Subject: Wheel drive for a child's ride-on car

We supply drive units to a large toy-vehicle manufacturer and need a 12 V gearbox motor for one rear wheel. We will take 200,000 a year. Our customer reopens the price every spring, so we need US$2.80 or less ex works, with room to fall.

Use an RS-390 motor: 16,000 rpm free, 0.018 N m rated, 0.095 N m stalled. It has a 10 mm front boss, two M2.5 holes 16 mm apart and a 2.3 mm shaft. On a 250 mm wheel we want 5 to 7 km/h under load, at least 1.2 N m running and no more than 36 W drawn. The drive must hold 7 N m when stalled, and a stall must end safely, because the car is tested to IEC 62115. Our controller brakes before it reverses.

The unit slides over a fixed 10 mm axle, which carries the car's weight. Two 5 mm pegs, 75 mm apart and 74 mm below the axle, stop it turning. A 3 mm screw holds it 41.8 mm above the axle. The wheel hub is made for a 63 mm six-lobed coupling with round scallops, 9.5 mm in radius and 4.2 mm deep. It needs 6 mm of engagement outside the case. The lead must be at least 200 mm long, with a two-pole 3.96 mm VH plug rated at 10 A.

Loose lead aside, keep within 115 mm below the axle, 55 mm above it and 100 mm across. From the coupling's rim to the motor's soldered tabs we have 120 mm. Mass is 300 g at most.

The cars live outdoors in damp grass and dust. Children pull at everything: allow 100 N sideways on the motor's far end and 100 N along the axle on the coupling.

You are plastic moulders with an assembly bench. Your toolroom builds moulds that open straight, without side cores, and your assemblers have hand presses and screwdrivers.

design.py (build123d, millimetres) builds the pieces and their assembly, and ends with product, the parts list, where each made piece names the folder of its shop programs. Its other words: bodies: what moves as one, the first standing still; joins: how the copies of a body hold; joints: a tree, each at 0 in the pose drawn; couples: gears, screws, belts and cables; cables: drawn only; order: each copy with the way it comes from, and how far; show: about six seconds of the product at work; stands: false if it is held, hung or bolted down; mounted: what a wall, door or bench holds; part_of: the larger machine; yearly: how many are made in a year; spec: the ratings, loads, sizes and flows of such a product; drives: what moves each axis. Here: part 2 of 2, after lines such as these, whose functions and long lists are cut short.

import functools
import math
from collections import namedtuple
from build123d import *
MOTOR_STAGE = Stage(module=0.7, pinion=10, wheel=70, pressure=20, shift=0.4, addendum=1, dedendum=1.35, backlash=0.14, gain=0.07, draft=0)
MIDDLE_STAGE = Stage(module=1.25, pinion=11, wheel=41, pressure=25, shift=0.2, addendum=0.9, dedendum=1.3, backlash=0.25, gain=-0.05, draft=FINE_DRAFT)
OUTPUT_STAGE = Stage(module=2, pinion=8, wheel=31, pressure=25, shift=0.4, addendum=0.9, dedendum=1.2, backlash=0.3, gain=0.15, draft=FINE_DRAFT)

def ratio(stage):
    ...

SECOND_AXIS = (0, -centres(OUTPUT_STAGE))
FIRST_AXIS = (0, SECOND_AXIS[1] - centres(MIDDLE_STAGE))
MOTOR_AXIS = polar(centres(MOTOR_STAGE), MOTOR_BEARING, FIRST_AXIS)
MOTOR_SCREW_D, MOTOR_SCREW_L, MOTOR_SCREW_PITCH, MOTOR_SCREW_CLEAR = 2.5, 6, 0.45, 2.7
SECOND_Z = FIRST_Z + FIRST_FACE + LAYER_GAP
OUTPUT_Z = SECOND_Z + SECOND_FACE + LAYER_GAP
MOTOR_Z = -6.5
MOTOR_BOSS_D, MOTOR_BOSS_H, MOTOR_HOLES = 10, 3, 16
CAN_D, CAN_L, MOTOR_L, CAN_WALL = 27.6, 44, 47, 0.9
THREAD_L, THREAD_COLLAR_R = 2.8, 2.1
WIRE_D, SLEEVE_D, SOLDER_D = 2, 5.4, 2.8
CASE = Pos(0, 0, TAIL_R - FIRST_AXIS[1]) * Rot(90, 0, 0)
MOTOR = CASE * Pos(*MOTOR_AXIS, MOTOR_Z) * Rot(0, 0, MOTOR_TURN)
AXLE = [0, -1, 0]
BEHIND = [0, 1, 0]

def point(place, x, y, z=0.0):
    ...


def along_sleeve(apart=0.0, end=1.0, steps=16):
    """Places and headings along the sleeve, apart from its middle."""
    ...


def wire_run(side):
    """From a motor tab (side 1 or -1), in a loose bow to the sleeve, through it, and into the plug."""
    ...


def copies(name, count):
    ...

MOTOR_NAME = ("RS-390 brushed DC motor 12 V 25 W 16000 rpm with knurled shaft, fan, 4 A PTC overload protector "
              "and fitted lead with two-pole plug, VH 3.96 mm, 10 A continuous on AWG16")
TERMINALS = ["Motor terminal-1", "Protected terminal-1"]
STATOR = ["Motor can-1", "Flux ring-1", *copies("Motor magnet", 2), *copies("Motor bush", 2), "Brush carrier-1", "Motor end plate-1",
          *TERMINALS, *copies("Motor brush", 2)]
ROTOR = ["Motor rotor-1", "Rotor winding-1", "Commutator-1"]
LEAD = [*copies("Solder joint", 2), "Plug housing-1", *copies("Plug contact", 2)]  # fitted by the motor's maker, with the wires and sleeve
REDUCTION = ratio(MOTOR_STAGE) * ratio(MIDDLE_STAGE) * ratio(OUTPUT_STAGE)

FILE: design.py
MOTOR_RPM, MOTOR_RATED, MOTOR_STALL, MESH_EFFICIENCY = 16000, 0.018, 0.095, 0.9  # N m
GAIN = REDUCTION * MESH_EFFICIENCY ** 3

product = {
    "name": "Ride-on car gearbox with RS-390 motor",
    "yearly": 200000,
    "part_of": "child's ride-on car",
    "stands": False,
    "mounted": ["Rear plate-1"],  # on the vehicle's axle, and by the ears, which are half plate and half shell
    "pieces": {
        "Rear plate": {"folder": "rear_plate", "material": "PP", "finish": "#1d1d21 plastic"},
        "Front shell": {"folder": "front_shell", "material": "PP", "finish": "#1d1d21 plastic"},
        "Output gear": {"folder": "output_gear", "material": "acetal (POM)", "finish": "#e4e5e3 plastic"},
        "Second gear": {"folder": "second_gear", "material": "PA6", "finish": "#efe9d2 plastic"},
        "First gear": {"folder": "first_gear", "material": "acetal (POM)", "finish": "white plastic"},
        "Pinion": {"folder": "pinion", "material": "sintered steel", "finish": "steel"},
        "Gear pin": {"folder": "gear_pin", "material": "steel C45", "finish": "steel"},
        "Case screw": {"bought": "TAPPING 2.9x9.5", "finish": "zinc steel"},
        "Post screw": {"bought": "TAPPING 2.9x25", "finish": "zinc steel"},
        # Tightened to 0.12 N m, which puts 9 MPa on the seat
        "Motor screw": {"bought": "pan washer-head screw M2.5x6, cross recess, with locking patch", "material": "steel", "finish": "zinc steel", "grams": 0.5,
                        "threads": [{"male": True, "d": MOTOR_SCREW_D, "pitch": MOTOR_SCREW_PITCH, "from": [0, 0, 0], "to": [0, 0, -MOTOR_SCREW_L]}]},
        "Motor can": {"bought": MOTOR_NAME, "material": "steel", "finish": "zinc steel", "grams": 29,
                      "threads": [{"male": False, "d": MOTOR_SCREW_D, "pitch": MOTOR_SCREW_PITCH, "from": [0, y, 0], "to": [0, y, -THREAD_L]}
                                  for y in (MOTOR_HOLES / 2, -MOTOR_HOLES / 2)]},
        "Flux ring": {"bought": MOTOR_NAME, "material": "steel", "finish": "#8b9492 paint", "grams": 12},
        "Motor magnet": {"bought": MOTOR_NAME, "material": "ferrite", "finish": "#2b2a28 plastic", "grams": 11},
        "Motor bush": {"bought": MOTOR_NAME, "material": "sintered bronze", "finish": "bronze", "grams": 1},
        "Brush carrier": {"bought": MOTOR_NAME, "material": "PA6", "finish": "#cfcaa2 plastic", "grams": 2},
        "Motor end plate": {"bought": MOTOR_NAME, "material": "steel", "finish": "zinc steel", "grams": 3},
        "Motor terminal": {"bought": MOTOR_NAME, "material": "brass", "finish": "brass", "grams": 0.3},
        "Protected terminal": {"bought": MOTOR_NAME, "material": "brass", "finish": "brass", "grams": 0.5},
        "Motor brush": {"bought": MOTOR_NAME, "material": "carbon", "finish": "#333333 plastic", "grams": 0.2},
        "Motor rotor": {"bought": MOTOR_NAME, "material": "steel", "finish": "steel", "grams": 26},
        "Rotor winding": {"bought": MOTOR_NAME, "material": "copper", "finish": "copper", "grams": 12},
        "Commutator": {"bought": MOTOR_NAME, "material": "copper", "finish": "copper", "grams": 2},
        "Solder joint": {"bought": MOTOR_NAME, "material": "tin", "finish": "tin", "grams": 0.1},
        "Plug housing": {"bought": MOTOR_NAME, "material": "PA6", "finish": "white plastic", "grams": 0.5},
        "Plug contact": {"bought": MOTOR_NAME, "material": "brass", "finish": "tin", "grams": 0.3},
    },
    "bodies": {"case": ["Rear plate-1"], "output": ["Output gear-1"], "second gear": ["Second gear-1"], "first gear": ["First gear-1"],
               "rotor": [*ROTOR, "Pinion-1"]},
    "joins": [["Pinion-1", "Motor rotor-1", "press"], ["Gear pin-1", "Rear plate-1", "press"], ["Gear pin-2", "Rear plate-1", "press"],
              ["Flux ring-1", "Rear plate-1", "press"],
              *([bead, tab, "solder"] for bead, tab in zip(copies("Solder joint", 2), TERMINALS))],
    "joints": [{"name": name, "type": "hinge", "on": "case", "moves": name, "at": point(CASE, *axis, z), "axis": AXLE}
               for name, axis, z in (("output", (0, 0), OUTPUT_Z), ("second gear", SECOND_AXIS, OUTPUT_Z),
                                     ("first gear", FIRST_AXIS, SECOND_Z), ("rotor", MOTOR_AXIS, MOTOR_Z))],
    "couples": [
        {"follows": "second gear", "drive": "output", "ratio": -ratio(OUTPUT_STAGE), "between": ["Second gear-1", "Output gear-1"]},
        {"follows": "first gear", "drive": "second gear", "ratio": -ratio(MIDDLE_STAGE), "between": ["First gear-1", "Second gear-1"]},
        {"follows": "rotor", "drive": "first gear", "ratio": -ratio(MOTOR_STAGE), "between": ["Pinion-1", "First gear-1"]},
    ],
    # The speed is that at no load; at the rated torque it is a fifth less.
    "drives": [{"joint": "output", "by": ["Motor can-1", "Motor rotor-1"], "rated": round(MOTOR_RATED * GAIN, 2),
                "peak": round(MOTOR_STALL * GAIN, 1), "speed": round(MOTOR_RPM * 6 / REDUCTION), "brake": False}],
    # Supply: one rail, 12 V from the vehicle's battery through its fuse, pedal and reversing controller, which brakes before it reverses.
    # The motor runs on 3 A. A start draws 14 A, falling within a second; in a stall the motor's PTC cuts those 14 A within 3 s, and resets when cool.
    # Plug and wires bear 10 A for good, and 14 A for those 3 s with a rise of under 30 K at the contacts.
    # The motor is the only load: plug pole 1, brown wire, plain tab; PTC and its tab, blue wire, plug pole 2. No brake, sensor or board.
    "cables": [{"d": WIRE_D, "finish": "#5b4034 plastic", "through": wire_run(1)},
               {"d": WIRE_D, "finish": "#22338c plastic", "through": wire_run(-1)},
               {"d": SLEEVE_D, "finish": "black rubber", "through": along_sleeve()}],  # a hollow PVC sleeve over both wires
    "order": [
        {"put": ["Rear plate-1"]},
        {"group": "motor", "steps": [{"put": [*STATOR, *ROTOR, *LEAD]}, {"put": ["Pinion-1"], "from": AXLE, "travel": 12}]},
        {"put": ["@motor"], "from": BEHIND, "travel": 30},
        {"put": copies("Motor screw", 2), "from": AXLE, "travel": 15},
        {"put": copies("Gear pin", 2), "from": AXLE, "travel": 15},
        # 4 g of grease go on the pins, the tube and the teeth as the gears are fitted
        {"put": ["First gear-1"], "from": AXLE, "travel": 40},
        {"put": ["Second gear-1"], "from": AXLE, "travel": 30},
        {"put": ["Output gear-1"], "from": AXLE, "travel": 40},
        {"put": ["Front shell-1"], "from": AXLE, "travel": 50},
        {"put": [*copies("Case screw", 4), *copies("Post screw", 2)], "from": BEHIND, "travel": 30},
    ],
    "show": [{"move": {"output": -720}, "seconds": 3.5, "steady": True}, {"move": {"output": -360}, "seconds": 2.5, "steady": True}],
    "spec": {"grams": 270,
             "volts": 12, "watts": 36,
             "loads": [{"joint": "output", "newton_metres": round(MOTOR_STALL * GAIN, 1)},  # the motor stalled
                       *({"on": "Motor can-1", "newtons": 100, "way": push, "at": point(MOTOR, 0, 0, -CAN_L)}
                         for push in ([0, 0, -1], [0, 0, 1], [1, 0, 0], [-1, 0, 0]))]},  # a hand on the motor's end
}
